**Shelf-scanning store robot: product brief**

**Who needs it, and why**
- Grocery and general store chains lose sales to empty shelves and wrong price labels. Checking by hand takes hours.
- The robot drives along the aisles among shoppers, photographs the shelf on its left and reports what it finds.

**What it must do**
- Picture a shelf front from the floor to 2 m in one pass, from 0.3 to 0.6 m away, by its own light.
- Scan at 0.3 m/s and travel at 0.9 m/s.
- Work 4 hours on a charge at an average draw of 350 W.
- Charge itself at our wall dock: two contacts 80 mm apart, 90 mm above the floor, 20 A for a 25.6 V pack.

**Size and mass**
- At most 600 mm wide, 700 mm long, 2.2 m high and 100 kg.
- Turn round on the spot in a 900 mm aisle.

**Floors and people**
- Ramps of 1:12, and 13 mm door sills bevelled 1:2.
- Stay upright under a sideways push of 50 N at 1.78 m, either way.
- Stop for people ahead, a foot included, and for a latching stop control.
- Stop, and hold on a ramp, when power fails. One person without tools can then free it and push it away.
- Dusty store air, 10 to 35 °C.

**Making and service**
- 150 a year, sold as a mid-priced professional machine. Cost matters, but uptime matters more.
- We are a small builder of mobile machines. There is no money for hardened steel moulds, and a small crew assembles by hand.
- Covers come off with hand tools and without unplugging a cable. Store staff clean out dust without tools.

---

**Seeing the bottom shelf from 0.3 m**

The shelf front is 2 m high and may be only 0.3 m away. A single wide camera at mid-height would look at the floor edge 73 degrees off its axis (atan 1.0 / 0.3), and the shelf boards would hide the goods. So I need a column of cameras, each looking nearly straight in.

A mast on the centreline would balance well, but the body would block its lower cameras, and every lens would stand some 200 mm further from the shelf. I put the column on the left flank, from the skirt to 2,000 mm, and accept the weight to one side. The battery (17 kg) and the vision computer go right of centre to answer it.

Fifteen cameras stand 167 mm apart over most of the height and closer near both ends. Most lens tips lie 19 mm inside the flank, so the nearest shelf is 319 mm away and these lenses must cover at least 2 x atan(83.5 / 319) = 29 degrees upright. The two lowest cameras lean 10 degrees down and the two highest 10 degrees up, on wedges. Where leaning meets level near the floor, the field has to be about 40 degrees: 319 x tan 20° + 310 x tan 10° = 171 mm, against the 167 mm between the two. Thirty-two lamps and six depth cameras share the face. Wheel travel, not time, triggers the pictures, so speed does not change their spacing.

**Six wheels under a tall machine**

The push gives 50 x 1.78 = 89 N m. I budget 80 kg before ballast, with the centre of mass estimated 26 mm left of the middle and 36 mm ahead of the mast's axis. Two driven wheels at the rear and one castor in front would always keep the floor. But the edge of that triangle would pass only about 63 mm from this centre of mass, which resists 785 x 0.063 = 49 N m. It falls over.

Four unsprung swivel castors, 182 to 190 mm either side of the middle, resist 785 x (0.182 - 0.026) = 122 N m. Two fixed drive wheels between them would hang free in the first dip, so each drive rides on its own sprung trailing arm. The arm lets the wheel drop 10.8 mm and rise 13.2 mm. The foot of a 1:12 ramp asks for about 9 mm of drop, and the sill for 13 mm of rise.

With the castors swung inward and the robot heeled, only about 95 of the 122 N m are left. That is close to the 89 of a steady push, and a sudden one toward the tower could tip the robot over. So two steel weights sit low on the right: 4.4 kg under the main deck, over the wheel, and 2.9 kg on the base plate behind it. The other pieces add up to about 87 kg, and 7.3 kg at 213 mm leaves the centre of mass (87 x 26 - 7.3 x 213) / 94 = 7.5 mm left of the middle.

Each spring is shortened from 110 to 65 mm at 2.29 N/mm, which gives 103 N. Through the arm's lever that is 103 x 197 / 115 = 176 N at the tyre, and with about 40 N of the drive's own weight, 216 N. At a friction of 0.6 both tyres pull 259 N. Stiffer springs would grip better but take load off the castors that steady the tower. Compared with springs of 83 N, which put 183 N on each tyre, these take off 2 x (216 - 183) = 66 N, and the ballast adds 72 N.

At the 100 kg limit a 1:12 ramp asks 981 / 12 = 82 N. Two wheels of 150 mm at their rated 4 N m give 107 N. A 100 W motor at 3,000 rpm gives 0.32 N m, or 6.4 N m after the 20:1 gearbox and before losses. The gearbox is rated at 16 N m, above the 10 N m peak. At 130 rpm the robot does 1.02 m/s.

The gearbox should not carry the robot. Two 6805 bearings sit in one bore of the arm, whose nose reaches into the wheel. With the tyre at its highest sprung load, 305 N, the outer one takes 305 x 35.5 / 27 = 401 N, far under its rating. The arms are milled from 6061, because the bearings' bore must stand square to the gearbox's seat and parallel to the pivot. The axle line lies near mid-length, so the furthest corner swings at about 375 mm.

**Stopping for people and for power cuts**

Spring-applied brakes of 0.3 N m sit on the motor shafts: 0.3 x 20 / 0.075 = 80 N at each tyre. Together they give 160 N, less than the grip and about twice the ramp's pull. From 1 m/s down a ramp at 100 kg the stop takes 1 / (2 x 0.78) = 0.64 m plus response, so the protective field reaches 0.9 m ahead.

Two 270 degree laser scanners stand at opposite corners in an open slot round the body, 30 mm high. Their plane is at 240 mm, above a shoe, so a toe sensor looks out of the dock opening at 90 mm. A bought safety controller drops two stop relays in series, which cut drives and brake coils together. For a dead robot, a knob behind a pull-off hatch draws both brake levers through Bowden cables, and a quarter turn holds it.

**A stiff mast on a plate frame**

The mast is a 120 x 60 x 3 aluminium tube on a milled foot. Taken as clamped at the top of the foot's plug, it bends 50 x 1,469³ / (3 x 69,500 x 664,000) = 1.1 mm under the push. A brace also ties it to the upper deck. The base plate and main deck are 12 mm 6061, thick enough to take threads in their faces and edges. Slotted posts and two diagonals carry the upper deck.

**Skins at 150 a year**

Injection moulds are ruled out. The large covers are thermoformed and routed: ABS for the skirt, PC-ABS for shell, hood and tower. Forming asks for taper and round corners, so the shell narrows from 260 to 223 mm half width, and the tower's sides draw in by 1.5 degrees. The skirt parts into a front and a rear half, each drawn off along the robot. Flat and folded pieces are laser-cut. Small shapes with undercuts, such as bezels, the switch well and the filter guides, are printed in nylon powder.

**Air, wires and the order of building**

Two 80 mm fans draw air from the scanner slot through washable filters that slide out by hand, and it leaves by the tower, round the lenses and through the vents in its head. If half of their 120 m³/h gets through, 350 W warms it by 350 / (1.2 x 1,005 x 0.0167) = 17 K.

Sensors, lit boards and the stop switch are fixed to the frame, so no cover holds a cable. Camera coax runs up one side of the optics tray and lamp power up the other. Only the drive leads and the release cables cross a moving joint, with slack for the arms' travel.

Drives, castors, dock contacts and one weight go onto the base plate first, and the leads of drives and dock are connected while the bay is open. The main deck with the other weight under it, the finished tower, battery, computers and upper deck follow, then the covers. Once the hatch is pulled off, four screws free both skirt halves for work on the drives.

**Against the brief**

- Size: met, at 546 x 594 x 2,000 mm over the screw heads and the stop button.
- Mass: 80 kg is the budget before ballast. Adding up the pieces gives nearer 87 kg, and 7.3 kg of ballast makes 94, still under 100; to be weighed. The skirt's edge, the front stop button, the release lever and any larger pack must share the last 6 kg.
- Turning in 900 mm: met, in a circle of about 750 mm, with the wheels held under 0.1 m/s. In a faster turn the scanners would have to guard another 0.1 m all round, 475 mm from the centre, and the shelves would stop the robot.
- Shelf coverage and lighting: to be tested with the chosen lens.
- Speed: met, 1.02 m/s for travel; scanning is slower.
- Running time: met with a new pack at room temperature, 25.6 x 60 / 350 = 4.4 hours. At 10 °C it gives less, and its maker must state how much. Once the pack has lost a tenth of its capacity, it falls just short of 4. Shall we replace the pack below 350 x 4 / 25.6 = 55 Ah, or fit a larger, heavier one?
- Dock: met in spacing and height. The contacts are 80 mm apart and can be reached from 64 to 118 mm above the floor. They lie about 13 mm behind the skirt's front: does your dock reach in that far? AWG12 leads and a 25 A fuse carry the 20 A; how warm these and the contacts get is to be tested.
- Ramp: met, 107 N against 82 N and perhaps 15 N of rolling drag. Should the drag be higher, peak torque gives 2 x 10 / 0.075 = 267 N for a short time, of which the tyres can pass on at most 259 N.
- Sill: to be tested. The front castors carry about 300 N and ask 150 N on the bevel, which takes peak torque. The grip has then fallen to about 208 N, and the arm has only 0.2 mm of rise to spare. If all the weight still to be added up to the 100 kg limit stood over the front castors, the 150 N would become (300 + 6 x 9.81) / 2 = 179 N, under that grip. With drive springs of 83 N these castors would carry 37 N more and ask 198 N, against a grip of only 175 N.
- Push: to be tested. With the ballast, 94 x 9.81 x (0.182 - 0.0075) = 161 N m stand against the 89 of a steady push, and about 129 with the castors swung inward and the robot heeled, but the centre of mass is an estimate. Toward the tower, though, the right castors lift and the robot heels 10.8 / 387, or 1.6 degrees, before the arm's stop holds it. That is the price of free drive arms. A sudden push could still tip it over, so it must be tried both ways.
- Stopping for people ahead: missed below 0.1 m/s, and to be tested above it. Low things at the sides and rear are outside the safety sensors' view, so it reverses and turns on the spot at no more than 0.1 m/s. Below that speed the toe sensor is muted for docking, so a foot could be crushed on any side, also in a turn. A pressure-sensitive edge round the skirt and the tower's foot must stop the drives. How far it must give before they stand still, and how it passes the castors' notches, has to be worked out; it takes up width and must leave the dock contacts free.
- Stop control: met at the rear only as to latching, by a button with the red head that ISO 13850 asks for; missed in front, where someone pinned cannot reach it. A second button must go there. Its seat, clear of the display and the brow's camera, and its wiring to the safety controller have to be worked out. The standard also asks for a yellow ground, so a yellow disc wider than the 40 mm head must go on the white cover behind each button. And it recommends 0.6 to 1.7 m above the floor for both: the rear button sits at 390 mm and must move up, to a place not yet found.
- Power failure and release by hand: stopping and holding are met, 160 N of braking against 82 N. Release is missed on a ramp, where the latched knob lets the robot run away; a lever at pushing height, which brakes when let go, must replace it. Its place, its pull on both brakes and the way of its cables have to be worked out.
- Heat at 35 °C: to be tested. The air leaves at about 35 + 17 = 52 °C, and the data sheets of battery and computers must allow for that.
- Dust: filtered above the lower deck. The drive bay below is open to the store's air, and its bare boards need a protective coating, which isn't in the model yet.
- Covers and cleaning: met, but the stop's head must be unscrewed before the lower shell lifts, and the fuses lie under that shell. The skirt's edge needs leads long enough to lay both halves aside still plugged in.
- Cost: not costed. Prices of all pieces at 150 a year, and of assembly, must be added up before release.

The model that follows does not have the skirt's edge, the front stop button, the rear one's higher place, the yellow discs, the release lever and the boards' coating yet. They must be in before the robot goes among shoppers.

design.py (build123d, millimetres) builds the pieces and their assembly, and ends with product, the parts list, where each made piece names the folder of its shop programs. Its other words: bodies: what moves as one, the first standing still; joins: how the copies of a body hold; joints: a tree, each at 0 in the pose drawn; stops: copies that meet at the end of a range; couples: gears, screws, belts and cables; rolls: how it runs on the floor; springs: their two ends; cables: drawn only; order: each copy with the way it comes from, and how far; show: about six seconds of the product at work; along: threaded on before the wire is fixed; yearly: how many are made in a year; spec: the ratings, loads, sizes and flows of such a product; drives: what moves each axis; harnesses: wires and cables with their ends, holds and runs, cut to length. Part 1 of 5:

FILE: design.py
"""Shelf-scanning store robot: a base on four castors with two sprung drive wheels, a formed body and a fixed optics tower on its left flank."""

import functools
import math

from build123d import *


# ---------------------------------------------------------------- body covers
WALL = 3  # formed covers
GAP = 1  # seam between covers
HOOD_GAP = 3  # round the tower, so that the hood can be lifted one end first
HAIRLINE = 0.2  # where the front and rear halves of skirt and band meet on the right flank
BOND = 0.15  # glue line
SKIRT_Z, SKIRT_TOP, BAND_Z, SHELL_Z, SEAM_Z = 30, 232, 262, 274, 665
# A plan row: z, half width, y of the front, bow of the front, y of the rear, front and rear corner radii.
SKIRT_ROWS = ((SKIRT_Z, 265, -316, 7, 276, 36, 108), (SKIRT_TOP, 261, -312, 7, 272, 32, 104))
BAND_ROW = (SHELL_Z, 260, -312, 7, 266, 30, 100)
SHELL_ROWS = (BAND_ROW, (SEAM_Z, 223, -288, 7, 249, 26, 78))
HOOD_ROWS = ((SEAM_Z, 223, -319, 38, 249, 0, 78), (835, 207, -284, 29, 241.5, 0, 71), (1005, 191, -224, 18, 234, 0, 64))
WIDEST_Y, FLANK_R, REAR_R = 30, 7000, 1600  # bow of the flanks and of the rear
HOOD_TOP, HOOD_SLOPE, HOOD_NOSE_R, HOOD_EDGE_R = 951, 11, 85, 26
BROW_Y, BROW_TILT, BROW_R = -285, 28, 8
BROW_WINDOW = (86, 58, 45)  # lower width, upper width, height
DISPLAY, DISPLAY_Z = (192, 124, 13), 847
REAR_WINDOW, REAR_WINDOW_Z = (248, 124, 26), 528
LENS_T, LENS_LAP = 2, 10
BUTTON_Z, BUTTON_RING_D, BUTTON_NECK_D = 390, 40, 20
BUTTON_RIM, BUTTON_PROUD = 5, 17  # the stop button's mushroom head, from the shell
PANEL_Y, TONGUE = 160, (330, 203, 45)  # seam of the rear panel; the hood's tongue: width, rear end, radius
SCOOP_Z, SCOOP_H, SCOOP_W, SCOOP_TILT, SCOOP_BLEND = 695, 143, (256, 186), 11, 12
SLOT, SLOT_Z = (62, 14, 3), 854
SIDE_EYE_Y, SIDE_EYE = -20, (250, 16)  # arch in the right seam: length, height
SCAN_Z, SCAN_SLIT, SCAN_SLIT_Y, SLIT_WEB = 240, (56, 12, 2), -35, 2  # the scanners' plane, and its way through the tower's foot
# A castor's notch: height, and where its ramps begin and end across and along the robot.
FRONT_NOTCH, REAR_NOTCH = (54, (165, 222), (215, 275)), (78, (113, 170), (116, 184))
DOCK_OPENING, DOCK_Z = (118, 56, 5), 90
HATCH, HATCH_AT, HATCH_TURN = (100, 50, 4), (216, 246, 172), 55  # the flush lid in the rear left corner
PORT, PORT_X = (17, 22, 2), 39  # its finger holes
KEY_NOTCH, KEY_NOTCH_X = (16, 22, 3), 45  # in the rear's lower edge, for the skirt's screws
BROW_EYE, BROW_EYE_AT, SLOT_EYE = (50, 28, 4), 26, (44, 16, 3)  # open to the cameras, so that no pane mirrors their flash

# ---------------------------------------------------------------- tower covers
HEIGHT = 2000
TOWER_IN, TOWER_OUT, TOWER_HALF, TOWER_BOW, TOWER_R = 115, 280, 140, 7, 28
TOWER_DRAFT = 1.5
CLAD_SEAM_Z, FACE_SEAM_Z = 726, 1105
CAP_X, CAP_Z = 203, 1333
HEAD_X, HEAD_W, HEAD_PROUD, HEAD_KNEE, HEAD_LOW, HEAD_TILT = 197, 128, 36, 1935, 1872, 20
HEAD_EYE_X, HEAD_EYE_Z, HEAD_EYE_W = 180, (1899, 1959), (76, 54)  # the trapezoid opening in each head window
HEAD_PLUG_X, HEAD_PLUG_Z, HEAD_PLUG_D = 240, 1911, 16
HEAD_SCREW_X, HEAD_SCREW_Z = 52, (1884, 1986)  # in the corners of each head window
BEZEL_LAP = 2.5  # over the tower's round upper edge, so that the bezel's lip ends blunt
POD_Z, POD_W, POD_PROUD, POD_TILT = 1808, 70, 12, 48
VENT_Y, VENT_Z, VENT_PITCH, VENT_ROWS, VENT = 30, 1862, 15, 8, (44, 6)
FACE_T, FACE_HOLLOW, FACE_FLAT, FACE_LAND = 1.5, 11, 27, 116
FACE_HALF = TOWER_HALF - WALL - GAP
FACE_SCREW_Y = 126
FACE_SCREW_Z = (285, 470, 682, 894, 1095, 1116, 1280, 1605, 1775, 1945)
FOOT_SCREW_Z = (70, 205)
LAMP_Y, LAMP_Z, LAMP_PITCH, LAMPS_A_BOARD = -72, 301, 64, 11
HEAD_LAMP_Y, HEAD_LAMP_Z, HEAD_LAMP_PITCH, HEAD_LAMP_ROWS = (-88, -50), 1712, 56, 5
CAMERA_Y = 72
CAMERA_Z = (118, *(238 + 167 * k for k in range(9)), 1655, 1723, 1791, 1859, 1942)
DEPTH_Z = (340, 648, 956, 1270, 1585, 1918)
DEPTH_COVER, BLANK_COVER, BLANK_Z = (50, 92), (50, 140), 145

CLAD_SCREWS = ((188, 750), (CAP_X, CAP_Z))
LOWER_CLAD_SCREWS = ((188, 314), (188, 674))

# ---------------------------------------------------------------- drives and castors
AXLE_Y, WHEEL_D, WHEEL_X, TREAD = -20, 150, (180, 230), 6
RATIO = 20
GEAR_FACE, MOTOR_FACE, BRAKE_FACE, ENCODER_FACE, ENCODER_END = 140, 84, 45, 20, 8  # along the axle, from the middle
GEAR_PCD, MOTOR_PCD, BRAKE_PCD, ENCODER_PCD = 52, 70, 40, 24
BEARING_X, BEARING_W, BEARING_BORE, BEARING_D = (166, 193), 7, 25, 37  # 6805
BLOCK_W, BLOCK_END, NOSE_D, NOSE_END, CAP_T = 66, 176, 65, 200, 3
HUB_WEB_X, WHEEL_KEY_X = 210, 220
GEAR_SHAFT_L, GEAR_COLLAR_L, GEAR_KEY_L = 35, 5, 25
FRONT_CASTOR, REAR_CASTOR = (190, -243), (182, 200)
# A castor: wheel, tread, height, plate, its thickness, holes apart, hole, trail, hub, axle, race and its height.
SMALL_CASTOR = (75, 25, 100, (60, 60), 2.5, (48, 48), 6.2, 24, 30, 8, 44, 9)
LARGE_CASTOR = (75, 25, 100, (77, 67), 2.5, (61.5, 51.5), 8.2, 30, 32, 8, 50, 9)
# A drive arm, from its axle: rearward and up.
PIVOT, PIVOT_R, PIVOT_END, NECK_X, NECK_CLEAR, ARM_R = (-115, -20), 11, 212, 163, 14.5, 10.5
TAIL, TAIL_END, TAIL_SLOT, SPRING_Y, SEAT_DEPTH = (-3, 9), 101, (21, 11), 82, 2
STOP_Z, STOP_D, STEM_D, BUFFER_T = (53, 106), 18, 10, 5
# 2.29 N/mm and 103 N as fitted: with the drive's weight, 216 N on each tyre.
SPRING_OD, SPRING_WIRE, SPRING_COILS, SPRING_FITTED, SPRING_FREE = 32, 2.6, 8, 65, 110
STUD_L, STUD_IN = 90, 16  # the nut has its full thread before the cap meets the free spring

# ---------------------------------------------------------------- frame
PLATE_T, SHEET_T, UPPER_DECK_T = 12, 2, 3
LOWER_DECK_T = SHEET_T
BASE_Z, DECK_Z, UPPER_Z = SKIRT_Z, SKIRT_TOP - WALL - PLATE_T, 630
BASE_TOP, DECK_TOP, UPPER_TOP = BASE_Z + PLATE_T, DECK_Z + PLATE_T, UPPER_Z + UPPER_DECK_T
PLATE_EDGE_X, PLATE_REAR_Y, WING_Y = 246, 260, -178
POST, POST_THREAD = 30, 20
FRONT_POSTS, CHASSIS_POSTS = ((182, -179), (-182, -179)), ((150, 108), (-150, 108))
# What stands between the decks keeps to the quarter that neither scanner sees.
BODY_POSTS = ((110, -235), (-130, -235), (110, 185), (-130, 185))
DECK_PILLARS = ((205, -155), (205, 172), (-12, -255), (-186, -215), (-186, -60), (-162, 170), (60, 195), (-60, 195), (-80, -48), (88, -75))
PILLAR_L, WASHER_T = 30, 1
DIAGONAL, DIAGONAL_Z, DIAGONAL_END = (30, 5), (290, 605), 12
# Ballast against the tower, over the right wheel and behind it: from and to in x, y and z. Both leave a spanner's way to the drive spring's nuts.
DECK_WEIGHT, DECK_WEIGHT_BOLTS = (-246, -176, -158, 44, DECK_Z - 40, DECK_Z), ((-224, -127), (-224, 13))
BASE_WEIGHT, BASE_WEIGHT_BOLTS = (-245, -185, 64, 124, BASE_TOP, BASE_TOP + 104), ((-230, 94), (-200, 94))
CASTOR_SPACER, CASTOR_SPACER_X, REAR_SPACER_X, CASTOR_SPACER_HOLES = (30, 60), 105, 92, 40
FOOT_FRAME_SCREWS = [(y, z) for y in (-118, 118) for z in (BASE_Z + 7.5, DECK_Z + PLATE_T / 2)]
PANE = (70, 24, 3)
BAND_W, BAND_SCREW_INSET, LED_INSET, CARRIER_INSET, RIM_INSET, RIM_H = 14, 9, 15, (17, 21), 4.5, 4
SKIRT_FLANGE = 16
STRIP_T, STRIP_H, STRIP_FLANGE, STRIP_SCREW_Y = 1.5, 29.5, 16, 10
# A scanner strip: length, its screws from the middle, and each copy's x, y and turn.
STRIPS = {
    "Front": (356, (-150, 0, 150), [(-12.5, -260.5, 180)]),
    "Rear": (352, (-150, -20, 110), [(32, 200.5, 0)]),
    "Right": (414, (-185, 0, 185), [(-191.5, -53, 90)]),
    "Left": (86, (-28, 28), [(210.5, -172, -90), (210.5, 155, -90)]),
}
LUG_X, LUG_T, LUG_H = 236, 6, 26
BOSS_H, BOSS_REACH, HOOD_BOSS_Z = 16, 22, 669
SPINE_X, SPINE_W, SPINE_WALL, SPINE_R, SPINE_TOP = (154, 214), 120, 3, 4, 1790
RIVET_HOLE, RIVET_HEAD = 7, 1  # blind rivet nuts M5; what is screwed to the spine bears on their heads
TRAY_BACK = SPINE_X[1] + RIVET_HEAD
FOOT_T, PLUG_H, PLUG, SPINE_SCREW_Z = 12, 70, (52, 111.5), (272, 300)  # the least bore of such a tube to EN 755-8 is 52.8 x 112.6
FOOT_BOLTS = [(x, side * y) for x, y in ((130, 26), (130, 77), (194, 77)) for side in (1, -1)]
FOOT_DOWELS = ((162, 77), (162, -77))
FOOT_DOWEL_SEAT, CLEVIS_DOWEL_SEAT, CLEVIS_SLOT_DEPTH = 8.02, 6.02, 9
DOWEL_FLOAT = 1  # each way along the slot of a pair's second dowel
TRAY_X, TRAY_TOP, TONGUE_Y, FACE_POST_L = TRAY_BACK + SHEET_T, 1985, (56, 108), 60
TRAY_SCREW_Z = (420, 800, 1110, 1430, 1760)
BRACE, BRACE_T, BRACE_L, BRACE_HOLES = 40, 5, 110, (25, 80)
DECK_GROMMETS = ((98, 125), (118, -165))
UPPER_GROMMETS = ((70, 160), (140, -190))
CAMERA_GROMMET, LAMP_GROMMET = (92, 320), (-112, 330)

# ---------------------------------------------------------------- equipment
VOLTS, STEADY_VOLTS = 25.6, 24
BATTERY, BATTERY_AT = (200, 120, 375), (-60, -126)
VISION, VISION_AT = (80, 210, 240), (-158, 55)
NAV, NAV_AT = (160, 120, 55), (-30, 30)
SWITCH, SWITCH_AT = (90, 56, 30), (165, -200)
SAFETY, SAFETY_AT = (100, 45, 30), (120, 10)
SCANNER_CORNERS, SCANNER_DROP = ((212, -262, 45), (-192, 202, 225)), 25  # x, y, turn
SCANNER_POSTS, SCANNER_HOLES = ((38, 30), (-38, 30), (0, 62)), 40
DOCK_BLOCK, DOCK_R, DOCK_Y, CONTACT_X, CONTACT_W = (140, 20, 84), 3, -300, 40, 30
TOE_BODY, TOE_EARS = (26, 42, 10), 38
FAN, FAN_T, DECK_FAN, HEAD_FAN = 60, 25, (-160, 90), (2, 1930)
INTAKE, INTAKE_FANS, FILTER_T = 80, ((-65, -248), (40, -248)), 3.5
HOLDER_T, HOLDER_WALL, HOLDER_LIP, HOLDER_HOLES = 3.5, 2.5, 2, (205, 72)
FILTER_PLAY, FILTER_BARB = 0.4, 1.2
FAN_HOLES = {FAN: 50, INTAKE: 71.5}
WELL, WELL_DEPTH, WELL_WALL, WELL_PITCH, RELEASE_PULL = (92, 42, 3), 42, 3, 32, 15
SPEAKER_AT, SPEAKER_HOLES = (-130, -130), 42
BOARD_T, BOARD_LIFT, BOARD_EDGE = 1.6, 10, 5
POWER_BOARD, POWER_AT, FUSE_POSTS = (180, 120), (-10, 0), [(-44, 28), (6, 28), (68, -4), (-16, -54)]
CONTROL_BOARD, CONTROL_AT = (140, 80), (-10, 120)
DRIVE_BOARD, DRIVE_BOARD_AT = (110, 80), ((62, 94), (-62, 94))
SIGNAL_BOARD, SIGNAL_HOLES = (230, 140), (124, 104)  # its LEDs reach past the front window all round
LAMP_BOARD, HEAD_LAMP_BOARD, SINK_H = (50, 690), (80, 284), 24
CAMERA_EARS, CAMERA_L, CAMERA_TILT, WEDGE_T = 38, 44, 10, 10
DEPTH_EARS, DEPTH_LIFT, RANGER_EARS, EAR_T = 56, 25, 38, 3

# ================================================================ shared shapes
LOW = (Align.CENTER, Align.CENTER, Align.MIN)
HIGH = (Align.CENTER, Align.CENTER, Align.MAX)
SIDES = (1, -1)
UP, DOWN, LEFT, RIGHT, REAR, FRONT = (0, 0, 1), (0, 0, -1), (1, 0, 0), (-1, 0, 0), (0, 1, 0), (0, -1, 0)
INSERTS = {3: (4, 6), 4: (5, 8)}  # heat-set: hole, length
PITCH = {2: 0.4, 3: 0.5, 4: 0.7, 5: 0.8, 6: 1, 8: 1.25}
TAP_DRILL = {3: 2.5, 4: 3.3, 5: 4.2, 6: 5, 8: 6.8}
CLINCH_NUTS = {3: (4.2, 6.3, 1.5), 4: (5.4, 7.9, 2), 5: (6.4, 8.7, 2)}  # hole, body, height
CLINCH_POST_D = 4.2


def sin(degrees):
    return math.sin(math.radians(degrees))


def cos(degrees):
    return math.cos(math.radians(degrees))


def tan(degrees):
    return math.tan(math.radians(degrees))


def row_at(rows, z):
    """The plan row at height z, on the straight line through the first and last of rows."""
    share = (z - rows[0][0]) / (rows[-1][0] - rows[0][0])
    return tuple(a + (b - a) * share for a, b in zip(rows[0], rows[-1]))


def flank_x(half, y):
    return half - (y - WIDEST_Y) ** 2 / (2 * FLANK_R)


def plan(row, inset=0.0):
    """The body's outline: four bowed sides with round corners."""
    _, half, front, bow, rear, front_r, rear_r = row
    rear_corner = rear - half**2 / (2 * REAR_R)
    a, b = (flank_x(half, front + bow), front + bow), (flank_x(half, rear_corner), rear_corner)
    with BuildSketch() as outline:
        with BuildLine():
            ThreePointArc((-a[0], a[1]), (0, front), a)
            ThreePointArc(a, (half, WIDEST_Y), b)
            ThreePointArc(b, (0, rear), (-b[0], b[1]))
            ThreePointArc((-b[0], b[1]), (-half, WIDEST_Y), (-a[0], a[1]))
        make_face()
        if inset:
            offset(amount=-inset, kind=Kind.INTERSECTION)
        fillet(outline.vertices().sort_by(Axis.Y)[-2:], rear_r - inset)
        if front_r > inset:
            fillet(outline.vertices().sort_by(Axis.Y)[:2], front_r - inset)
    return outline.sketch.face()


def on_band(inset, *points):
    """The points of the light band's outline, at an inset, that lie nearest to the given ones."""
    outline = plan(BAND_ROW, inset).outer_wire()
    return [tuple(round(v, 1) for v in outline.closest_points((x, y, 0))[0])[:2] for x, y in points]


def lofted(rows, inset):
    return Solid.make_loft([Pos(0, 0, row[0]) * plan(row, inset).outer_wire() for row in rows])


def rounded(size, at=(0, 0)):
    """A rounded rectangle (width, height, radius) about a point."""
    with BuildSketch() as outline:
        with Locations(at):
            RectangleRounded(*size)
    return outline.sketch.face()


def polygon(points, radius=0.0):
    with BuildSketch() as outline:
        with BuildLine():
            Polyline(*points, close=True)
        make_face()
        if radius:
            fillet(outline.vertices(), radius)
    return outline.sketch.face()


def along_x(outline, x0, x1):
    """A prism of an outline drawn in (y, z)."""
    return Solid.extrude(Plane.YZ.offset(x0) * outline, (x1 - x0, 0, 0))


def along_y(outline, y0, y1):
    """A prism of an outline drawn in (x, z)."""
    return Solid.extrude(Plane.XZ.offset(-y0) * outline, (0, y1 - y0, 0))


def along_z(outline, z0, z1):
    return Solid.extrude(Plane.XY.offset(z0) * outline, (0, 0, z1 - z0))


def block(x0, x1, y0, y1, z0, z1):
    return Solid.make_box(x1 - x0, y1 - y0, z1 - z0, Plane((x0, y0, z0)))


def rod(d, z0, z1):
    return Solid.make_cylinder(d / 2, z1 - z0, Plane.XY.offset(z0))


def facing(way, *points):
    """Places at the points, their z along way."""
    return [Plane(point, z_dir=way).location for point in points]


def level(z, points, way=UP):
    return facing(way, *[(x, y, z) for x, y in points])


def grid(dx, dy, at=(0, 0)):
    """The corners of a rectangle about a point; its ends, if one side is 0."""
    return list(dict.fromkeys((at[0] + i * dx / 2, at[1] + j * dy / 2) for i in SIDES for j in SIDES))


def fan_holes(size, at=(0, 0)):
    return grid(FAN_HOLES[size], FAN_HOLES[size], at)


def on(places, others):
    """Each of others, in the frame of each of places."""
    return [place * other for place in places for other in others]


def drill(places, d, depth):
    """Holes in the piece being built. One at a thread's major diameter is tapped through."""
    with Locations(*places):
        Cylinder(d / 2, depth, align=HIGH, mode=Mode.SUBTRACT)


def tap(places, d, depth):
    """Blind threads in the piece being built, drilled three pitches deeper."""
    drill(places, TAP_DRILL[d], depth + 3 * PITCH[d])
    drill(places, d, depth)


def dowel_slot(dowels, width):
    """For the second of two dowels. It points at the first, so that their distance may scatter."""
    first, second = (Vector(point) for point in dowels)
    with BuildSketch() as slot:
        SlotCenterPoint(second, second + (first - second).normalized() * DOWEL_FLOAT, width)
    return slot.sketch.face()


def clinch_holes(piece):
    """The holes of a sheet's self-clinching nuts and standoffs."""
    t, fasteners = CLINCHED[piece]
    for kind, places in fasteners.items():
        drill(places, CLINCH_POST_D if kind == "post" else CLINCH_NUTS[kind][0], t)


def grown(size, by):
    return (size[0] + 2 * by, size[1] + 2 * by, size[2] + by)


def folded(path, t, radius=None):
    """Section of a folded sheet. The path is one face of it; the metal lies to the path's left."""
    radius = radius or t
    points = [Vector(*p) for p in path]
    ways = [(b - a).normalized() for a, b in zip(points, points[1:])]
    lefts = [Vector(-w.Y, w.X) for w in ways]
    other = [p + (a + b) * (t / (1 + a.dot(b))) for p, a, b in zip(points, lefts[:1] + lefts, lefts + lefts[-1:])]
    with BuildSketch() as section:
        add(polygon(points + other[::-1]))
        for k in range(1, len(points) - 1):
            to_left = ways[k - 1].cross(ways[k]).Z > 0
            for corner, outside in ((points[k], to_left), (other[k], not to_left)):
                fillet(section.vertices().sort_by_distance(corner)[0], radius + t * outside)
    return section.sketch.face()


def walk(start, *legs):
    """Corners of a path from its legs: (length, heading in degrees)."""
    points = [start]
    for length, heading in legs:
        points.append((points[-1][0] + length * cos(heading), points[-1][1] + length * sin(heading)))
    return points


# ================================================================ body covers
TOWER_GAP = TOWER_HALF + GAP
TOWER_WAY = block(TOWER_IN, 400, -TOWER_GAP, TOWER_GAP, 0, HEIGHT)
TOP_PLANE = Plane((0, 0, HOOD_TOP), (1, 0, 0), (0, sin(HOOD_SLOPE), cos(HOOD_SLOPE)))
BROW_PLANE = Plane((0, BROW_Y, SEAM_Z), (1, 0, 0), (0, -cos(BROW_TILT), -sin(BROW_TILT)))
SCOOP_PLANE = Plane((0, row_at(HOOD_ROWS, SCOOP_Z)[4], SCOOP_Z), (-1, 0, 0), (0, cos(SCOOP_TILT), sin(SCOOP_TILT)))


def skirt_body(inset, low=SKIRT_Z):
    with BuildPart() as body:
        add(lofted((row_at(SKIRT_ROWS, low), row_at(SKIRT_ROWS, SKIRT_TOP - inset)), inset))
        fillet(body.edges().group_by(Axis.Z)[-1], 8 - inset)
    return body.part


def skirt_notch(side, rear):
    """A castor's notch, as it shows in (x, z) and in (y, z)."""
    high, *ramps = REAR_NOTCH if rear else FRONT_NOTCH
    outlines = []
    for way, (foot, top) in zip((side, 1 if rear else -1), ramps):
        foot -= (top - foot) * 15 / (high - SKIRT_Z)
        outlines.append(polygon([(way * foot, SKIRT_Z - 15), (way * 400, SKIRT_Z - 15), (way * 400, high), (way * top, high)], 3))
    return outlines


def key_notches():
    return [rounded(KEY_NOTCH, (side * KEY_NOTCH_X, SKIRT_Z)) for side in SIDES]


TONGUE_SLOT = rounded((80, TONGUE_Y[1] - TONGUE_Y[0] + 6, 4), (250, sum(TONGUE_Y) / 2))
TOWER_SLOT = rounded((200, 2 * TOWER_GAP, 10), (250, 0))
HATCH_PLANE = Plane(HATCH_AT, (-sin(HATCH_TURN), cos(HATCH_TURN), 0), (cos(HATCH_TURN), sin(HATCH_TURN), 0))
BAND_SCREWS = on_band(BAND_SCREW_INSET, (260, -170), (120, -312), (-120, -312), (-260, -190), (-260, 5), (-260, 55), (-110, 266), (110, 266), (260, 175))


def cover_half(whole, way):
    """The front or rear half of a cover; each is drawn off along the robot."""
    with BuildPart() as half:
        add(whole)
        split(bisect_by=Plane((0, WIDEST_Y, 0), z_dir=way).offset(HAIRLINE / 2))
    return half.part


def skirt_opening():
    """Inside the flange, which slides on the main deck"""
    with BuildSketch() as opening:
        add([plan(BAND_ROW, SKIRT_FLANGE), TOWER_SLOT])
    return opening.sketch.face()


def make_skirt(way):
    with BuildPart() as skirt:
        add(skirt_body(0))
        add(skirt_body(WALL, 0), mode=Mode.SUBTRACT)
        add(along_z(skirt_opening(), 0, SHELL_Z), mode=Mode.SUBTRACT)
        add(along_y(rounded(DOCK_OPENING, (0, DOCK_Z)), -400, -250), mode=Mode.SUBTRACT)
        add([along_y(notch, 200, 400) for notch in key_notches()], mode=Mode.SUBTRACT)
        extrude(HATCH_PLANE * rounded(HATCH), 30, both=True, mode=Mode.SUBTRACT)
        for side in SIDES:
            for rear in (True, False):
                across, along = skirt_notch(side, rear)
                add(along_y(across, -350, 350) & along_x(along, -350, 350), mode=Mode.SUBTRACT)
    return cover_half(skirt.part, way)


FRONT_SKIRT_SCREWS = facing(FRONT, *[(side * LUG_X, WING_Y, BASE_Z + PLATE_T / 2) for side in SIDES])
REAR_SKIRT_SCREWS = facing(REAR, *[(side * KEY_NOTCH_X, PLATE_REAR_Y, BASE_Z + PLATE_T / 2) for side in SIDES])


def make_left_skirt_lug():
    """Bonded inside the front skirt; its ear is screwed to the base plate's edge through the castor's notch"""
    pad, ear = PLATE_EDGE_X + 2, LUG_X - 8
    with BuildPart() as lug:
        with BuildSketch(Plane.XY.offset(SKIRT_Z)):
            add(polygon([(ear, WING_Y - LUG_T), (300, WING_Y - LUG_T), (300, WING_Y + 33), (pad + 6, WING_Y + 33), (pad, WING_Y), (ear, WING_Y)], 1.5))
        extrude(amount=LUG_H)
        add(lofted(SKIRT_ROWS, WALL + BOND), mode=Mode.INTERSECT)
        drill([FRONT_SKIRT_SCREWS[0] * Pos(0, 0, LUG_T)], 5.5, LUG_T)
    return lug.part


def make_right_skirt_lug():
    with BuildPart() as lug:
        mirror(make_left_skirt_lug(), Plane.YZ)
    return lug.part


def make_skirt_rail():
    """Bonded inside the rear skirt, and screwed to the base plate's edge through the two notches"""
    with BuildPart() as rail:
        add(along_y(rounded((2 * KEY_NOTCH_X + 40, LUG_H, 3), (0, SKIRT_Z + LUG_H / 2)), PLATE_REAR_Y, 300))
        add(lofted(SKIRT_ROWS, WALL + BOND), mode=Mode.INTERSECT)
        with Locations(*on(REAR_SKIRT_SCREWS, [Pos(0, 0, LUG_T + 10)])):
            CounterBoreHole(5.5 / 2, 9.5 / 2, 10)
    return rail.part


SEAM_TAB, SEAM_TAB_Z = (44, 70, 5), (85, 175)


def make_seam_tab():
    """One is cemented into each half of the skirt and reaches behind the other"""
    with BuildPart() as tab:
        with BuildSketch():
            RectangleRounded(*SEAM_TAB)
        extrude(amount=WALL)
    return tab.part


LATCH_W, LATCH_T, LATCH_DEPTH, BARB = 20, 2, 17, 0.7


def make_hatch():
    """Lies on the switch well's rim; two arms snap into the well's roof and floor, and let go to a pull."""
    face, catch = WELL[1] / 2 - 0.1, -LATCH_DEPTH
    arm = [(face - LATCH_T, -2), (face, -2), (face, catch), (face + BARB, catch - BARB), (face + BARB, catch - 1.5), (face - 1, catch - 5), (face - LATCH_T, catch - 5)]
    with BuildPart() as lid:
        add(along_z(rounded(grown(HATCH, -GAP / 2)), -30, 30))
        add(HATCH_PLANE.to_local_coords(lofted(SKIRT_ROWS, 0)), mode=Mode.INTERSECT)
        add(HATCH_PLANE.to_local_coords(lofted(SKIRT_ROWS, WALL + GAP / 2)), mode=Mode.SUBTRACT)
        add([along_z(rounded(PORT, (side * PORT_X, 0)), -30, 30) for side in SIDES], mode=Mode.SUBTRACT)
        add([along_x(polygon([(side * y, z) for y, z in arm]), -LATCH_W / 2, LATCH_W / 2) for side in SIDES])
    return lid.part


WELL_TOP, WELL_BACK = DECK_Z - HATCH_AT[2], -WELL_DEPTH - WELL_WALL
WELL_SCREWS = facing(FRONT, *[(side * WELL_PITCH / 2, WELL_TOP, WELL_BACK - 12) for side in SIDES])
START_SEAT, RELEASE_SEAT, ROCKER_SEAT = (Pos(k * WELL_PITCH, 0, -WELL_DEPTH) * Rot(0, 0, 90) for k in (1, 0, -1))


def make_switch_well():
    """Hangs under the main deck behind the hatch, with main switch, brake release and start button"""
    outside = grown(WELL, WELL_WALL)
    half, foot = outside[0] / 2 - outside[2], WELL_BACK - 22
    with BuildPart() as well:
        add(along_z(rounded(outside), WELL_BACK, 0))
        add(HATCH_PLANE.to_local_coords(lofted(SKIRT_ROWS, WALL + GAP / 2)), mode=Mode.INTERSECT)
        roof = outside[1] / 2
        add(along_x(polygon([(roof, WELL_BACK), (WELL_TOP - 4, foot), (WELL_TOP, foot), (WELL_TOP, -WELL_DEPTH), (roof, -WELL_DEPTH)]), -half, half))
        add(block(WELL_WALL - half, half - WELL_WALL, roof, WELL_TOP - 4, foot, WELL_BACK), mode=Mode.SUBTRACT)  # leaves a foot and two ribs
        add(along_z(rounded(WELL), -WELL_DEPTH, 0), mode=Mode.SUBTRACT)
        add(block(-LATCH_W / 2 - 0.3, LATCH_W / 2 + 0.3, -roof, roof, -LATCH_DEPTH - 5, -LATCH_DEPTH), mode=Mode.SUBTRACT)
        drill([START_SEAT, RELEASE_SEAT], 19.3, WELL_WALL)
        add(ROCKER_SEAT * block(-9.65, 9.65, -6.5, 6.5, -WELL_WALL, 0), mode=Mode.SUBTRACT)
        drill(on(WELL_SCREWS, [Pos(0, 0, 4)]), 4.5, 4)
    return well.part


def band_ring(outer, inner, z0, z1, hole=None):
    """A flat ring between two insets of the band's outline, open at the tower."""
    with BuildPart() as ring:
        with BuildSketch(Plane.XY.offset(z0)):
            add(plan(BAND_ROW, outer))
            add(plan(BAND_ROW, inner), mode=Mode.SUBTRACT)
        extrude(amount=z1 - z0)
        add(TOWER_WAY, mode=Mode.SUBTRACT)
        if hole:
            drill(level(z1, BAND_SCREWS), hole, z1 - z0)
    return ring.part


def make_light_band(way):
    return cover_half(band_ring(0, BAND_W, BAND_Z, SHELL_Z, 3.8), way)


LED_LEAD_Y = 152


def make_led_carrier():
    """The white wall behind the light band, on which the LED strip faces outward"""
    with BuildPart() as carrier:
        add(band_ring(*CARRIER_INSET, BAND_Z, SHELL_Z))
        add(block(0, 400, 0, LED_LEAD_Y + 8, BAND_Z, SHELL_Z), mode=Mode.SUBTRACT)
    return carrier.part


def make_shell_rim():
    """Screwed down over light band and LED carrier; it backs the lower shell's edge"""
    return band_ring(RIM_INSET, CARRIER_INSET[1], SHELL_Z, SHELL_Z + RIM_H, 3.8)


def shell_body(inset, low=SHELL_Z + GAP / 2, high=SEAM_Z - GAP):
    return lofted((row_at(SHELL_ROWS, low), row_at(SHELL_ROWS, high)), inset)


def button_hole(less=0.0):
    return Pos(0, BUTTON_Z) * Face(Wire.make_circle(BUTTON_RING_D / 2 - less))


def make_lower_shell():
    with BuildPart() as shell:
        add(shell_body(0))
        add(shell_body(WALL, SHELL_Z - 5, SEAM_Z + 5), mode=Mode.SUBTRACT)
        add(TOWER_WAY, mode=Mode.SUBTRACT)
        add(along_y(rounded(REAR_WINDOW, (0, REAR_WINDOW_Z)), 200, 400), mode=Mode.SUBTRACT)
        add(along_y(button_hole(), 200, 400), mode=Mode.SUBTRACT)
    return shell.part


def lens_outline(window, z, lap=LENS_LAP):
    return Pos(0, z) * Face.make_rect(window[0] + 2 * lap, window[1] + 2 * lap)


def make_rear_lens():
    with BuildPart() as lens:
        add(along_y(lens_outline(REAR_WINDOW, REAR_WINDOW_Z), 200, 400))
        add(shell_body(WALL + BOND), mode=Mode.INTERSECT)
        add(shell_body(WALL + BOND + LENS_T), mode=Mode.SUBTRACT)
    return lens.part


BUTTON_Y = row_at(SHELL_ROWS, BUTTON_Z)[4]


def make_button_ring():
    """A black bush round the neck of the stop button's head, its flange bonded inside the shell."""
    with BuildPart() as ring:
        add(along_y(button_hole(-7), BUTTON_Y - 7, BUTTON_Y))
        add(shell_body(WALL + BOND), mode=Mode.INTERSECT)
        add(along_y(button_hole(0.3), BUTTON_Y - 7, BUTTON_Y))
        with Locations(*facing(REAR, (0, BUTTON_Y, BUTTON_Z))):
            CounterSinkHole(BUTTON_NECK_D / 2 + 2, BUTTON_NECK_D / 2 + 3, counter_sink_angle=90)
    return ring.part


@functools.cache
def hood_body(inset, rows=HOOD_ROWS):
    """Hood and rear panel as one solid, before the seam parts them."""
    with BuildPart() as body:
        add(lofted(rows, inset))
        split(bisect_by=TOP_PLANE.offset(-inset), keep=Keep.BOTTOM)
        fillet(body.faces().sort_by(Axis.Z)[-1].edges().sort_by(Axis.Y)[0], HOOD_NOSE_R - inset)
        top = body.faces().filter_by(GeomType.PLANE).sort_by(Axis.Z)[-1]
        fillet(top.edges().sort_by(Axis.Y)[1:], HOOD_EDGE_R - inset)
        split(bisect_by=BROW_PLANE.offset(-inset), keep=Keep.BOTTOM)
        brow = body.faces().filter_by(GeomType.PLANE).sort_by(Axis.Y)[0]
        fillet(brow.edges().sort_by(Axis.Z)[1:], BROW_R - inset)
    return body.part


def scoop(inset):
    """The hollow in the rear panel: a leaning floor with walls at 45 degrees."""
    low, high = SCOOP_W
    foot = low / 2 + (low - high) / 2 * 60 / SCOOP_H
    floor = polygon([(-foot, -60), (foot, -60), (high / 2, SCOOP_H), (-high / 2, SCOOP_H)], 30).outer_wire()
    hollow = Solid.make_loft([SCOOP_PLANE.offset(rise - inset) * floor.offset_2d(1 + rise + inset * tan(22.5)) for rise in (0, 40)], ruled=True)
    return hollow.fillet(SCOOP_BLEND + inset, hollow.faces().sort_by(Axis(SCOOP_PLANE.origin, SCOOP_PLANE.z_dir))[0].edges())


def scooped_hood(inset):
    """The hood's body with the hollow, blended at its rim."""
    body, hollow = hood_body(inset), scoop(inset)
    with BuildPart() as scooped:
        add(body)
        add(hollow, mode=Mode.SUBTRACT)
        fillet([edge for edge in scooped.edges() if max(solid.shell().distance_to(edge @ 0.5) for solid in (body, hollow)) < 0.01], SCOOP_BLEND - inset)
    return scooped.part


def panel_plan(less=0.0):
    """Seen from above: the rear panel's side of its seam with the hood."""
    width, end, radius = TONGUE
    with BuildSketch() as region:
        add(polygon([(-300, PANEL_Y + less), (0, PANEL_Y + less), (0, TOWER_GAP - 10), (300, TOWER_GAP - 10), (300, 400), (-300, 400)]))
        add(rounded(grown((width, 2 * end, radius), less)), mode=Mode.SUBTRACT)
        fillet(region.vertices().sort_by_distance((-width / 2, PANEL_Y, 0))[0], 6 - less)
    return region.sketch.face()


def brow_outline(more=0.0):
    low, high, tall = BROW_WINDOW
    foot = low / 2 + (low - high) / 2 * 10 / tall + more
    return polygon([(-foot, SEAM_Z - 10), (foot, SEAM_Z - 10), (high / 2 + more, SEAM_Z + tall), (-high / 2 - more, SEAM_Z + tall)], 3)


def side_eye(more=0.0):
    length, high = SIDE_EYE
    ends = [(SIDE_EYE_Y + side * length / 2, SEAM_Z + more) for side in SIDES]
    with BuildSketch() as eye:
        with BuildLine():
            ThreePointArc(ends[0], (SIDE_EYE_Y, SEAM_Z + high + more), ends[1])
            Polyline(ends[1], (ends[1][0], SEAM_Z - 20), (ends[0][0], SEAM_Z - 20), ends[0])
        make_face()
    return eye.sketch.face()


def make_hood():
    with BuildPart() as hood:
        add(hood_body(0))
        split(bisect_by=Plane.XY.offset(SEAM_Z + GAP))
        add(hood_body(WALL), mode=Mode.SUBTRACT)
        add(along_z(panel_plan(), 0, HEIGHT), mode=Mode.SUBTRACT)
        add(along_z(tower_plan(-HOOD_GAP, 400), 0, HEIGHT), mode=Mode.SUBTRACT)
        add(along_y(rounded(DISPLAY, (0, DISPLAY_Z)), -400, -200), mode=Mode.SUBTRACT)
        add(along_y(brow_outline(), -400, -200), mode=Mode.SUBTRACT)
        add(along_x(side_eye(), -300, -150), mode=Mode.SUBTRACT)
    return hood.part


def make_rear_panel():
    with BuildPart() as panel:
        add(scooped_hood(0))
        add(along_z(panel_plan(GAP), SEAM_Z + GAP, HEIGHT), mode=Mode.INTERSECT)
        add(scooped_hood(WALL), mode=Mode.SUBTRACT)
        add(TOWER_WAY, mode=Mode.SUBTRACT)
        add(along_y(rounded(SLOT, (0, SLOT_Z)), 200, 400), mode=Mode.SUBTRACT)
    return panel.part


def make_display_lens():
    """An opal pane, lit in the status colour."""
    with BuildPart() as lens:
        add(along_y(lens_outline(DISPLAY, DISPLAY_Z), -400, -200))
        add(lofted(HOOD_ROWS, WALL + BOND), mode=Mode.INTERSECT)
        add(lofted(HOOD_ROWS, WALL + BOND + LENS_T), mode=Mode.SUBTRACT)
    return lens.part


def make_brow_window():
    with BuildPart() as window:
        with BuildSketch():
            add(polygon([(-55, 4), (55, 4), (42, 52), (-42, 52)], 3))
            add(rounded(BROW_EYE, (0, BROW_EYE_AT)), mode=Mode.SUBTRACT)
        extrude(amount=LENS_T)
    return window.part


def make_slot_window():
    """The dark surround of the cameras in the rear slot and in the tower's pod."""
    with BuildPart() as window:
        with BuildSketch():
            RectangleRounded(*PANE)
            RectangleRounded(*SLOT_EYE, mode=Mode.SUBTRACT)
        extrude(amount=LENS_T)
    return window.part


EYE_X = -flank_x(HOOD_ROWS[0][1], SIDE_EYE_Y) + 10  # flat back of the side bezel


def make_side_bezel():
    """Closes the arch in the right seam from inside; its notch comes down over the side camera."""
    with BuildPart() as bezel:
        add(along_x(side_eye(40), -300, EYE_X))
        add(lofted(HOOD_ROWS, WALL + BOND), mode=Mode.INTERSECT)
        split(bisect_by=Plane.XY.offset(SEAM_Z + 0.5))
        add(along_x(rounded((50, 48, 6), (SIDE_EYE_Y, SEAM_Z)), -300, 0), mode=Mode.SUBTRACT)
    return bezel.part


SEAM_LAP = 18


def lap_plan():
    width, end, radius = TONGUE
    tongue = (width, 2 * end, radius)
    with BuildSketch() as outline:
        add(rounded(grown(tongue, SEAM_LAP + GAP)))
        add(rounded((width, 2 * SEAM_LAP + 2 * GAP, 1), (-width / 2, PANEL_Y)))
        fillet(outline.vertices().sort_by_distance((-width / 2 - SEAM_LAP, PANEL_Y + SEAM_LAP, 0))[0], 6)
        add(rounded(grown(tongue, -SEAM_LAP)), mode=Mode.SUBTRACT)
        add(polygon([(-300, PANEL_Y - SEAM_LAP), (300, PANEL_Y - SEAM_LAP), (300, 400), (-300, 400)]), mode=Mode.INTERSECT)
    return outline.sketch.face()


def make_lap_strip():
    """Bonded under the whole seam between hood and rear panel: up the flank, over the shoulder and round the tongue"""
    with BuildPart() as strip:
        add(along_z(lap_plan(), SEAM_Z + 25, HOOD_TOP))
        add(hood_body(WALL + BOND), mode=Mode.INTERSECT)
        add(hood_body(2 * WALL + BOND), mode=Mode.SUBTRACT)
    return strip.part


# ================================================================ tower covers
def tower_half(x):
    return TOWER_HALF - (TOWER_OUT - x) * tan(TOWER_DRAFT)


def tower_plan(inset, out=TOWER_OUT, radius=TOWER_R):
    corner = TOWER_IN + TOWER_BOW + inset
    a, b = tower_half(corner) - inset, tower_half(out) - inset
    with BuildSketch() as outline:
        with BuildLine():
            ThreePointArc((corner, a), (TOWER_IN + inset, 0), (corner, -a))
            Polyline((corner, -a), (out, -b), (out, b), (corner, a))
        make_face()
        if radius:
            fillet(outline.vertices().sort_by(Axis.X)[:2], radius - inset)
    return outline.sketch.face()


@functools.cache
def tower_body(inset, out=TOWER_OUT, low=CLAD_SEAM_Z):
    with BuildPart() as body:
        add(along_z(tower_plan(inset, out), low, HEIGHT + 20))
        split(bisect_by=Plane((TOWER_OUT, 0, HEIGHT - inset), z_dir=(-sin(TOWER_DRAFT), 0, cos(TOWER_DRAFT))), keep=Keep.BOTTOM)
        fillet(body.faces().sort_by(Axis.Z)[-1].edges().sort_by(Axis.X)[:-1], 10 - inset)
    return body.part


def flank_plane(side, x, z, inset=0.0):
    """On the tower's front (side -1) or rear face, looking out."""
    normal = Vector(-sin(TOWER_DRAFT), side * cos(TOWER_DRAFT), 0)
    return Plane((x, side * tower_half(x), z), Vector(0, 0, 1).cross(normal), normal).offset(-inset)


def head_opening():
    return rounded((HEAD_W - 30, 92, 8), (HEAD_X + 3, HEAD_KNEE + 2))


def inner_face_openings():
    vents = [rounded((*VENT, VENT[1] / 2 - 0.2), (side * VENT_Y, VENT_Z + k * VENT_PITCH)) for side in SIDES for k in range(VENT_ROWS)]
    return [*vents, rounded((POD_W, 40, 4), (0, POD_Z + 14))]


def make_tower_cladding():
    with BuildPart() as cladding:
        add(tower_body(0))
        add(tower_body(WALL, TOWER_OUT + 10, CLAD_SEAM_Z - 10), mode=Mode.SUBTRACT)
        add(along_y(head_opening(), -200, 200), mode=Mode.SUBTRACT)
        add([along_x(opening, 0, TOWER_IN + 20) for opening in inner_face_openings()], mode=Mode.SUBTRACT)
        with Locations(*[flank_plane(side, x, z) for side in SIDES for x, z in CLAD_SCREWS]):
            Hole(4.8 / 2, 2 * WALL)
    return cladding.part


def make_lower_cladding():
    """Flat, about the middle between its two screws; the same piece in front and behind."""
    (x, low), (_, high) = LOWER_CLAD_SCREWS
    with BuildPart() as cladding:
        with BuildSketch():
            with Locations((-15, 0)):
                RectangleRounded(TOWER_OUT - x + 15, CLAD_SEAM_Z - BAND_Z - 2 * GAP, 1, align=(Align.MIN, Align.CENTER))
            with GridLocations(0, high - low, 1, 2):
                Circle(4.8 / 2, mode=Mode.SUBTRACT)
        extrude(amount=WALL)
    return cladding.part


def head_path(less=0.0):
    """The head window's inner face in (y, z), from top to bottom."""
    y = -TOWER_HALF - HEAD_PROUD + LENS_T
    return [(y, HEIGHT - 2 - less), (y, HEAD_KNEE), (y + (HEAD_KNEE - HEAD_LOW - less) * tan(HEAD_TILT), HEAD_LOW + less)]


HEAD_BEND_R = 60


def on_head_window(x, z):
    """On the outside of the front head window's leaning part, from the window's middle."""
    _, (y, knee), _ = head_path()
    return Plane((x - HEAD_X, y + (knee - z) * tan(HEAD_TILT), z), LEFT, (0, -cos(HEAD_TILT), -sin(HEAD_TILT))).offset(LENS_T)


HEAD_SCREWS = [
    *(on_head_window(HEAD_X + side * HEAD_SCREW_X, HEAD_SCREW_Z[0]).location for side in SIDES),
    *facing(FRONT, *[(side * HEAD_SCREW_X, -TOWER_HALF - HEAD_PROUD, HEAD_SCREW_Z[1]) for side in SIDES]),
]


def make_front_head_window():
    half = [(width / 2, z) for width, z in zip(HEAD_EYE_W, HEAD_EYE_Z)]
    eye = Pos(HEAD_EYE_X - HEAD_X, 0) * polygon(half + [(-x, z) for x, z in half[::-1]], 3)
    with BuildPart() as window:
        add(along_x(folded(head_path(4)[::-1], LENS_T, HEAD_BEND_R), 4 - HEAD_W / 2, HEAD_W / 2 - 4))
        short = window.edges().filter_by(lambda edge: abs(edge.length - LENS_T) < 0.01).sort_by(Axis.Z)
        fillet(short[:2] + short[-2:], 8)
        # The opening is cut square to the sheet above and below the knee.
        add(along_y(eye, -200, 0).split(Plane.XY.offset(HEAD_KNEE - 5)), mode=Mode.SUBTRACT)
        lean = on_head_window(HEAD_EYE_X, HEAD_KNEE)
        below = [(x, (z - HEAD_KNEE) / cos(HEAD_TILT)) for x, z in half]
        add(lean * along_z(polygon(below + [(-x, y) for x, y in below[::-1]], 3), -8, 8).split(Plane.XZ), mode=Mode.SUBTRACT)
        drill([on_head_window(HEAD_PLUG_X, HEAD_PLUG_Z)], HEAD_PLUG_D, LENS_T)
        drill(HEAD_SCREWS, 3.6, LENS_T)
    return window.part


def make_rear_head_window():
    with BuildPart() as window:
        mirror(make_front_head_window(), Plane.YZ)
    return window.part

def make_front_head_bezel():
    top, knee, low = head_path(-10)
    size = (HEAD_W, HEIGHT - 2 - HEAD_LOW, 11)
    middle = (HEAD_X, HEAD_LOW + size[1] / 2)
    with BuildPart() as bezel:
        with BuildSketch(Plane.YZ) as side:
            add(polygon([top, knee, low, (-110, low[1]), (-110, top[1])]))
            fillet(side.vertices().sort_by_distance((*knee, 0))[0], HEAD_BEND_R)
        extrude(amount=TOWER_OUT)
        add(along_y(rounded(size, middle), -200, -122), mode=Mode.INTERSECT)
        with BuildSketch(Plane.XZ):
            add(rounded(grown(size, -8), middle))
            add([rounded((16, 18, 5), (HEAD_X + side * HEAD_SCREW_X, z)) for side in SIDES for z in HEAD_SCREW_Z], mode=Mode.SUBTRACT)  # corner lugs
        extrude(amount=200, mode=Mode.SUBTRACT)
        drill(on([Pos(HEAD_X, 0)], HEAD_SCREWS), INSERTS[3][0], LENS_T + INSERTS[3][1] + 2)
        add(along_z(tower_plan(BEZEL_LAP), HEAD_KNEE, HEIGHT), mode=Mode.SUBTRACT)
        add(tower_body(-BOND), mode=Mode.SUBTRACT)
    return bezel.part


def make_rear_head_bezel():
    with BuildPart() as bezel:
        mirror(make_front_head_bezel(), Plane.XZ)
    return bezel.part


POD_PLANE = Plane((TOWER_IN - POD_PROUD, 0, POD_Z), (0, 1, 0), (-cos(POD_TILT), 0, -sin(POD_TILT)))


def pod_section(inset):
    """In (x, z): the pod's mouth, and the roof that runs from it into the cladding."""
    mouth = sorted((p.X, p.Z) for p in (POD_PLANE.from_local_coords((0, side * (15 - inset), -inset)) for side in SIDES))
    top = POD_Z + 46 - 6 * inset
    roof = mouth[0][0] + (top - mouth[0][1]) * tan(30)
    return polygon([*mouth, (TOWER_IN + 5, mouth[1][1]), (TOWER_IN + 5, top), (roof, top)])


def make_side_pod():
    """Hood of the camera that looks down over the body's right side; the camera stands in its mouth."""
    with BuildPart() as pod:
        add(along_y(pod_section(0), -POD_W / 2 - 4, POD_W / 2 + 4))
        fillet(pod.edges(), 3)
        add(along_y(pod_section(LENS_T), -POD_W / 2, POD_W / 2), mode=Mode.SUBTRACT)
        extrude(POD_PLANE * rounded(grown(SLOT_EYE, 1)), -2 * LENS_T, mode=Mode.SUBTRACT)
        add(tower_body(-BOND), mode=Mode.SUBTRACT)
    return pod.part


def face_path():
    """The optical face's inner side in (x, y): two lands, two slopes and a sunk middle."""
    land = TOWER_OUT - FACE_T - 1.5
    half = [(land, FACE_HALF), (land, FACE_LAND), (land - FACE_HOLLOW, FACE_FLAT)]
    return half + [(x, -y) for x, y in half[::-1]]


def face_plane(y, z):
    """On the outside of the optical face, looking out."""
    (xa, ya), (xb, yb) = next((a, b) for a, b in zip(face_path(), face_path()[1:]) if b[1] <= y <= a[1])
    across = Vector(xa - xb, ya - yb, 0).normalized()
    return Plane((xb + (xa - xb) * (y - yb) / (ya - yb), y, z), across, across.cross(Vector(0, 0, 1))).offset(FACE_T)


LAMPS = [(LAMP_Y, LAMP_Z + k * LAMP_PITCH) for k in range(2 * LAMPS_A_BOARD)]
HEAD_LAMPS = [(y, HEAD_LAMP_Z + k * HEAD_LAMP_PITCH) for y in HEAD_LAMP_Y for k in range(HEAD_LAMP_ROWS)]
COVER_SCREW_Z = [z + side * (size[1] / 2 - 6) for z, size in [*((z, DEPTH_COVER) for z in DEPTH_Z), (BLANK_Z, BLANK_COVER)] for side in SIDES]


def optical_face(piece, outline):
    """A length of the black face with the openings of its lamps, cameras and depth sensors."""
    box = outline.bounding_box()
    low, high = box.min.Y, box.max.Y
    openings = [
        *((y, z, (32, 38, 10)) for y, z in LAMPS),
        *((y, z, (30, 46, 10)) for y, z in HEAD_LAMPS),
        *((CAMERA_Y, z, (36, 50, 8) if z > 1850 else (34, 34, 8) if z > 1650 else (30, 26, 8)) for z in CAMERA_Z),
        *((0, z, (38, 58, 5)) for z in DEPTH_Z),
    ]
    with BuildPart() as panel:
        add(along_z(folded(face_path(), FACE_T), low, high))
        add(along_x(outline, 0, 400), mode=Mode.INTERSECT)
        extrude([face_plane(y, z) * rounded(size) for y, z, size in openings if low < z < high], 3, both=True, mode=Mode.SUBTRACT)
        with Locations(*[face_plane(side * FACE_SCREW_Y, z) for side in SIDES for z in FACE_SCREW_Z + FOOT_SCREW_Z if low < z < high]):
            Hole(4.5 / 2, 3)
        clinch_holes(piece)
    return panel.part


def face_outline(low, high, low_corner=(0, 0), high_corner=(0, 0)):
    """In (y, z); a corner is cut back by (across, along)."""
    edge = FACE_HALF + 1
    half = [(edge - low_corner[0], low), (edge, low + low_corner[1]), (edge, high - high_corner[1]), (edge - high_corner[0], high)]
    half = list(dict.fromkeys(half))
    return polygon(half + [(-y, z) for y, z in half[::-1]])


def make_upper_face():
    return optical_face("Upper face", face_outline(FACE_SEAM_Z + GAP, HEIGHT - WALL - GAP, high_corner=(6, 6)))


def make_lower_face():
    return optical_face("Lower face", face_outline(BAND_Z + GAP, FACE_SEAM_Z))


def make_foot_face():
    """The scanner recess runs on through it as a slit with two thin webs, so that the front scanner sees along the whole flank."""
    with BuildPart() as panel:
        add(optical_face("Foot face", face_outline(SKIRT_Z + WALL + GAP, BAND_Z - 2, (14, 14), (18, 28))))
        add([along_x(rounded(SCAN_SLIT, (SCAN_SLIT_Y + k * (SCAN_SLIT[0] + SLIT_WEB), SCAN_Z)), 0, 400) for k in (-1, 0, 1)], mode=Mode.SUBTRACT)
    return panel.part


def cover_plate(size):
    with BuildPart() as cover:
        with BuildSketch():
            RectangleRounded(*size, 5)
            with GridLocations(0, size[1] - 12, 1, 2):
                Circle(3.4 / 2, mode=Mode.SUBTRACT)
        extrude(amount=LENS_T)
    return cover.part


def make_depth_window():
    return cover_plate(DEPTH_COVER)


def make_blank_cover():
    return cover_plate(BLANK_COVER)


def make_foot_frame():
    """The tower's end below the scanner recess: a U-shaped rim with lugs for the face and for the plates' edges."""
    size = (2 * TOWER_HALF, 400, 22)
    middle = (0, SKIRT_Z + size[1] / 2)
    seat = face_path()[0][0]
    with BuildPart() as frame:
        add(along_x(rounded(size, middle), PLATE_EDGE_X, TOWER_OUT))
        add(along_x(rounded(grown(size, -WALL), middle), PLATE_EDGE_X + 4, TOWER_OUT), mode=Mode.SUBTRACT)
        add(along_x(rounded((size[0] - 70, size[1] - 36, 8), middle), PLATE_EDGE_X, TOWER_OUT), mode=Mode.SUBTRACT)
        split(bisect_by=Plane.XY.offset(SKIRT_TOP), keep=Keep.BOTTOM)
        add([along_x(rounded((18, 12, 3), (side * (FACE_SCREW_Y + 3), z)), PLATE_EDGE_X, seat) for side in SIDES for z in FOOT_SCREW_Z])
        with Locations(*[face_plane(side * FACE_SCREW_Y, z).offset(-FACE_T) for side in SIDES for z in FOOT_SCREW_Z]):
            Hole(5 / 2, 10)  # heat-set inserts M4
        with Locations(*[Plane((PLATE_EDGE_X, y, z), z_dir=(1, 0, 0)) for y, z in FOOT_FRAME_SCREWS]):
            Hole(4.5 / 2, 5)
    return frame.part


# ================================================================ drives
# A drive's pieces are built along z, which is the axle, from the robot's middle outward; y is up.
AXLE_Z, PILOT_D, PILOT_DEPTH = WHEEL_D / 2, 40.2, 4
DRIVES = [Plane((0, AXLE_Y, AXLE_Z), (0, side, 0), (side, 0, 0)).location for side in SIDES]


def circle_of(count, d, first=45):
    return [(d / 2 * cos(first + k * 360 / count), d / 2 * sin(first + k * 360 / count)) for k in range(count)]


def turned(*profile):
    """A solid of revolution about z, from corners (diameter, z)."""
    return Solid.revolve(Plane.XZ * polygon([(d / 2, z) for d, z in profile]), 360, Axis.Z)


NECK_END, ARM_X = PIVOT[0] + NECK_CLEAR, (GEAR_FACE + BLOCK_END) / 2
ARM_BORE, BUSH_D, SEAT_D = 34, 12, SPRING_OD + 1
SPRING_SEAT = Plane((SPRING_Y, TAIL[1], ARM_X), (1, 0, 0), (0, 1, 0))
TAIL_SLOT_AT = (1.5, 0)


def toward_axle(length):
    """A bar with round ends, from the pivot toward the axle."""
    with BuildSketch() as bar:
        SlotCenterPoint(Vector(PIVOT) - Vector(PIVOT).normalized() * length / 2, PIVOT, 2 * PIVOT_R)
    return bar.sketch.face()


def arm_outline(neck):
    """Seen along the axle: the bearing block with the spring's tail, and with or without the neck that leads to the pivot."""
    half = BLOCK_W / 2
    with BuildSketch() as outline:
        RectangleRounded(BLOCK_W, BLOCK_W, 3)
        add(rounded((TAIL_END, TAIL[1] - TAIL[0], 1), (TAIL_END / 2, sum(TAIL) / 2)))
        hollows = [(half, y) for y in TAIL]
        if neck:
            add([toward_axle(math.hypot(*PIVOT)), polygon([PIVOT, (0, 0), (0, half), (-half, half), (PIVOT[0], PIVOT[1] + 8)])])
            hollows += [(-half, -17), (PIVOT[0] + 11, PIVOT[1] + 13)]
        fillet([outline.vertices().sort_by_distance((x, y, 0))[0] for x, y in hollows], ARM_R)
    return outline.sketch.face()


def pivot_boss():
    return toward_axle(21)


def make_left_drive_arm():
    """A trailing arm with the seat 37 H7 of two bearings 6805, in a nose that reaches into the wheel.

    The gearbox's pilot 40 has play, so that the axle's socket centres the gearbox before its screws are tightened.
    """
    seat = BEARING_X[0]
    with BuildPart() as arm:
        add(along_z(arm_outline(True), NECK_X, BLOCK_END))
        split(bisect_by=Plane.YZ.offset(NECK_END))
        add([along_z(arm_outline(False), GEAR_FACE, NECK_X), along_z(pivot_boss(), BLOCK_END, PIVOT_END), rod(NOSE_D, BLOCK_END, NOSE_END)])
        pilot = [(PILOT_D + 1, GEAR_FACE), (PILOT_D, GEAR_FACE + 0.5), (PILOT_D, GEAR_FACE + PILOT_DEPTH), (ARM_BORE, GEAR_FACE + PILOT_DEPTH)]
        bearings = [(ARM_BORE, seat), (BEARING_D, seat), (BEARING_D, NOSE_END - 0.5), (BEARING_D + 1, NOSE_END)]
        add(turned((0, GEAR_FACE), *pilot, *bearings, (0, NOSE_END)), mode=Mode.SUBTRACT)
        bushes = [(BUSH_D + 1, BLOCK_END), (BUSH_D, BLOCK_END + 0.5), (BUSH_D, PIVOT_END - 0.5), (BUSH_D + 1, PIVOT_END)]  # H7
        add(Pos(*PIVOT) * turned((0, BLOCK_END), *bushes, (0, PIVOT_END)), mode=Mode.SUBTRACT)
        drill(level(NOSE_END, circle_of(4, GEAR_PCD)), 5.5, NOSE_END)
        drill([SPRING_SEAT], SEAT_D, SEAT_DEPTH)
        with BuildSketch(SPRING_SEAT), Locations(TAIL_SLOT_AT):
            SlotOverall(*TAIL_SLOT)
        extrude(amount=TAIL[0] - TAIL[1], mode=Mode.SUBTRACT)
    return arm.part


def make_right_drive_arm():
    with BuildPart() as arm:
        mirror(make_left_drive_arm(), Plane.YZ)
    return arm.part


def make_bearing_cap():
    with BuildPart() as cap:
        with BuildSketch():
            Circle(NOSE_D / 2)
            Circle(ARM_BORE / 2, mode=Mode.SUBTRACT)
            with Locations(*circle_of(4, GEAR_PCD)):
                Circle(5.5 / 2, mode=Mode.SUBTRACT)
        extrude(amount=CAP_T)
    return cap.part


AXLE_ENDS, GEAR_SHAFT_END = (GEAR_FACE + GEAR_COLLAR_L + 1, WHEEL_X[1] - 0.5), GEAR_FACE + GEAR_SHAFT_L
COLLAR_D, SOCKET_D, KEYWAY_R = 28, 14.02, 9.3
RELIEF, RELIEF_D = (GEAR_SHAFT_END - 1, GEAR_SHAFT_END + 5), 19.2
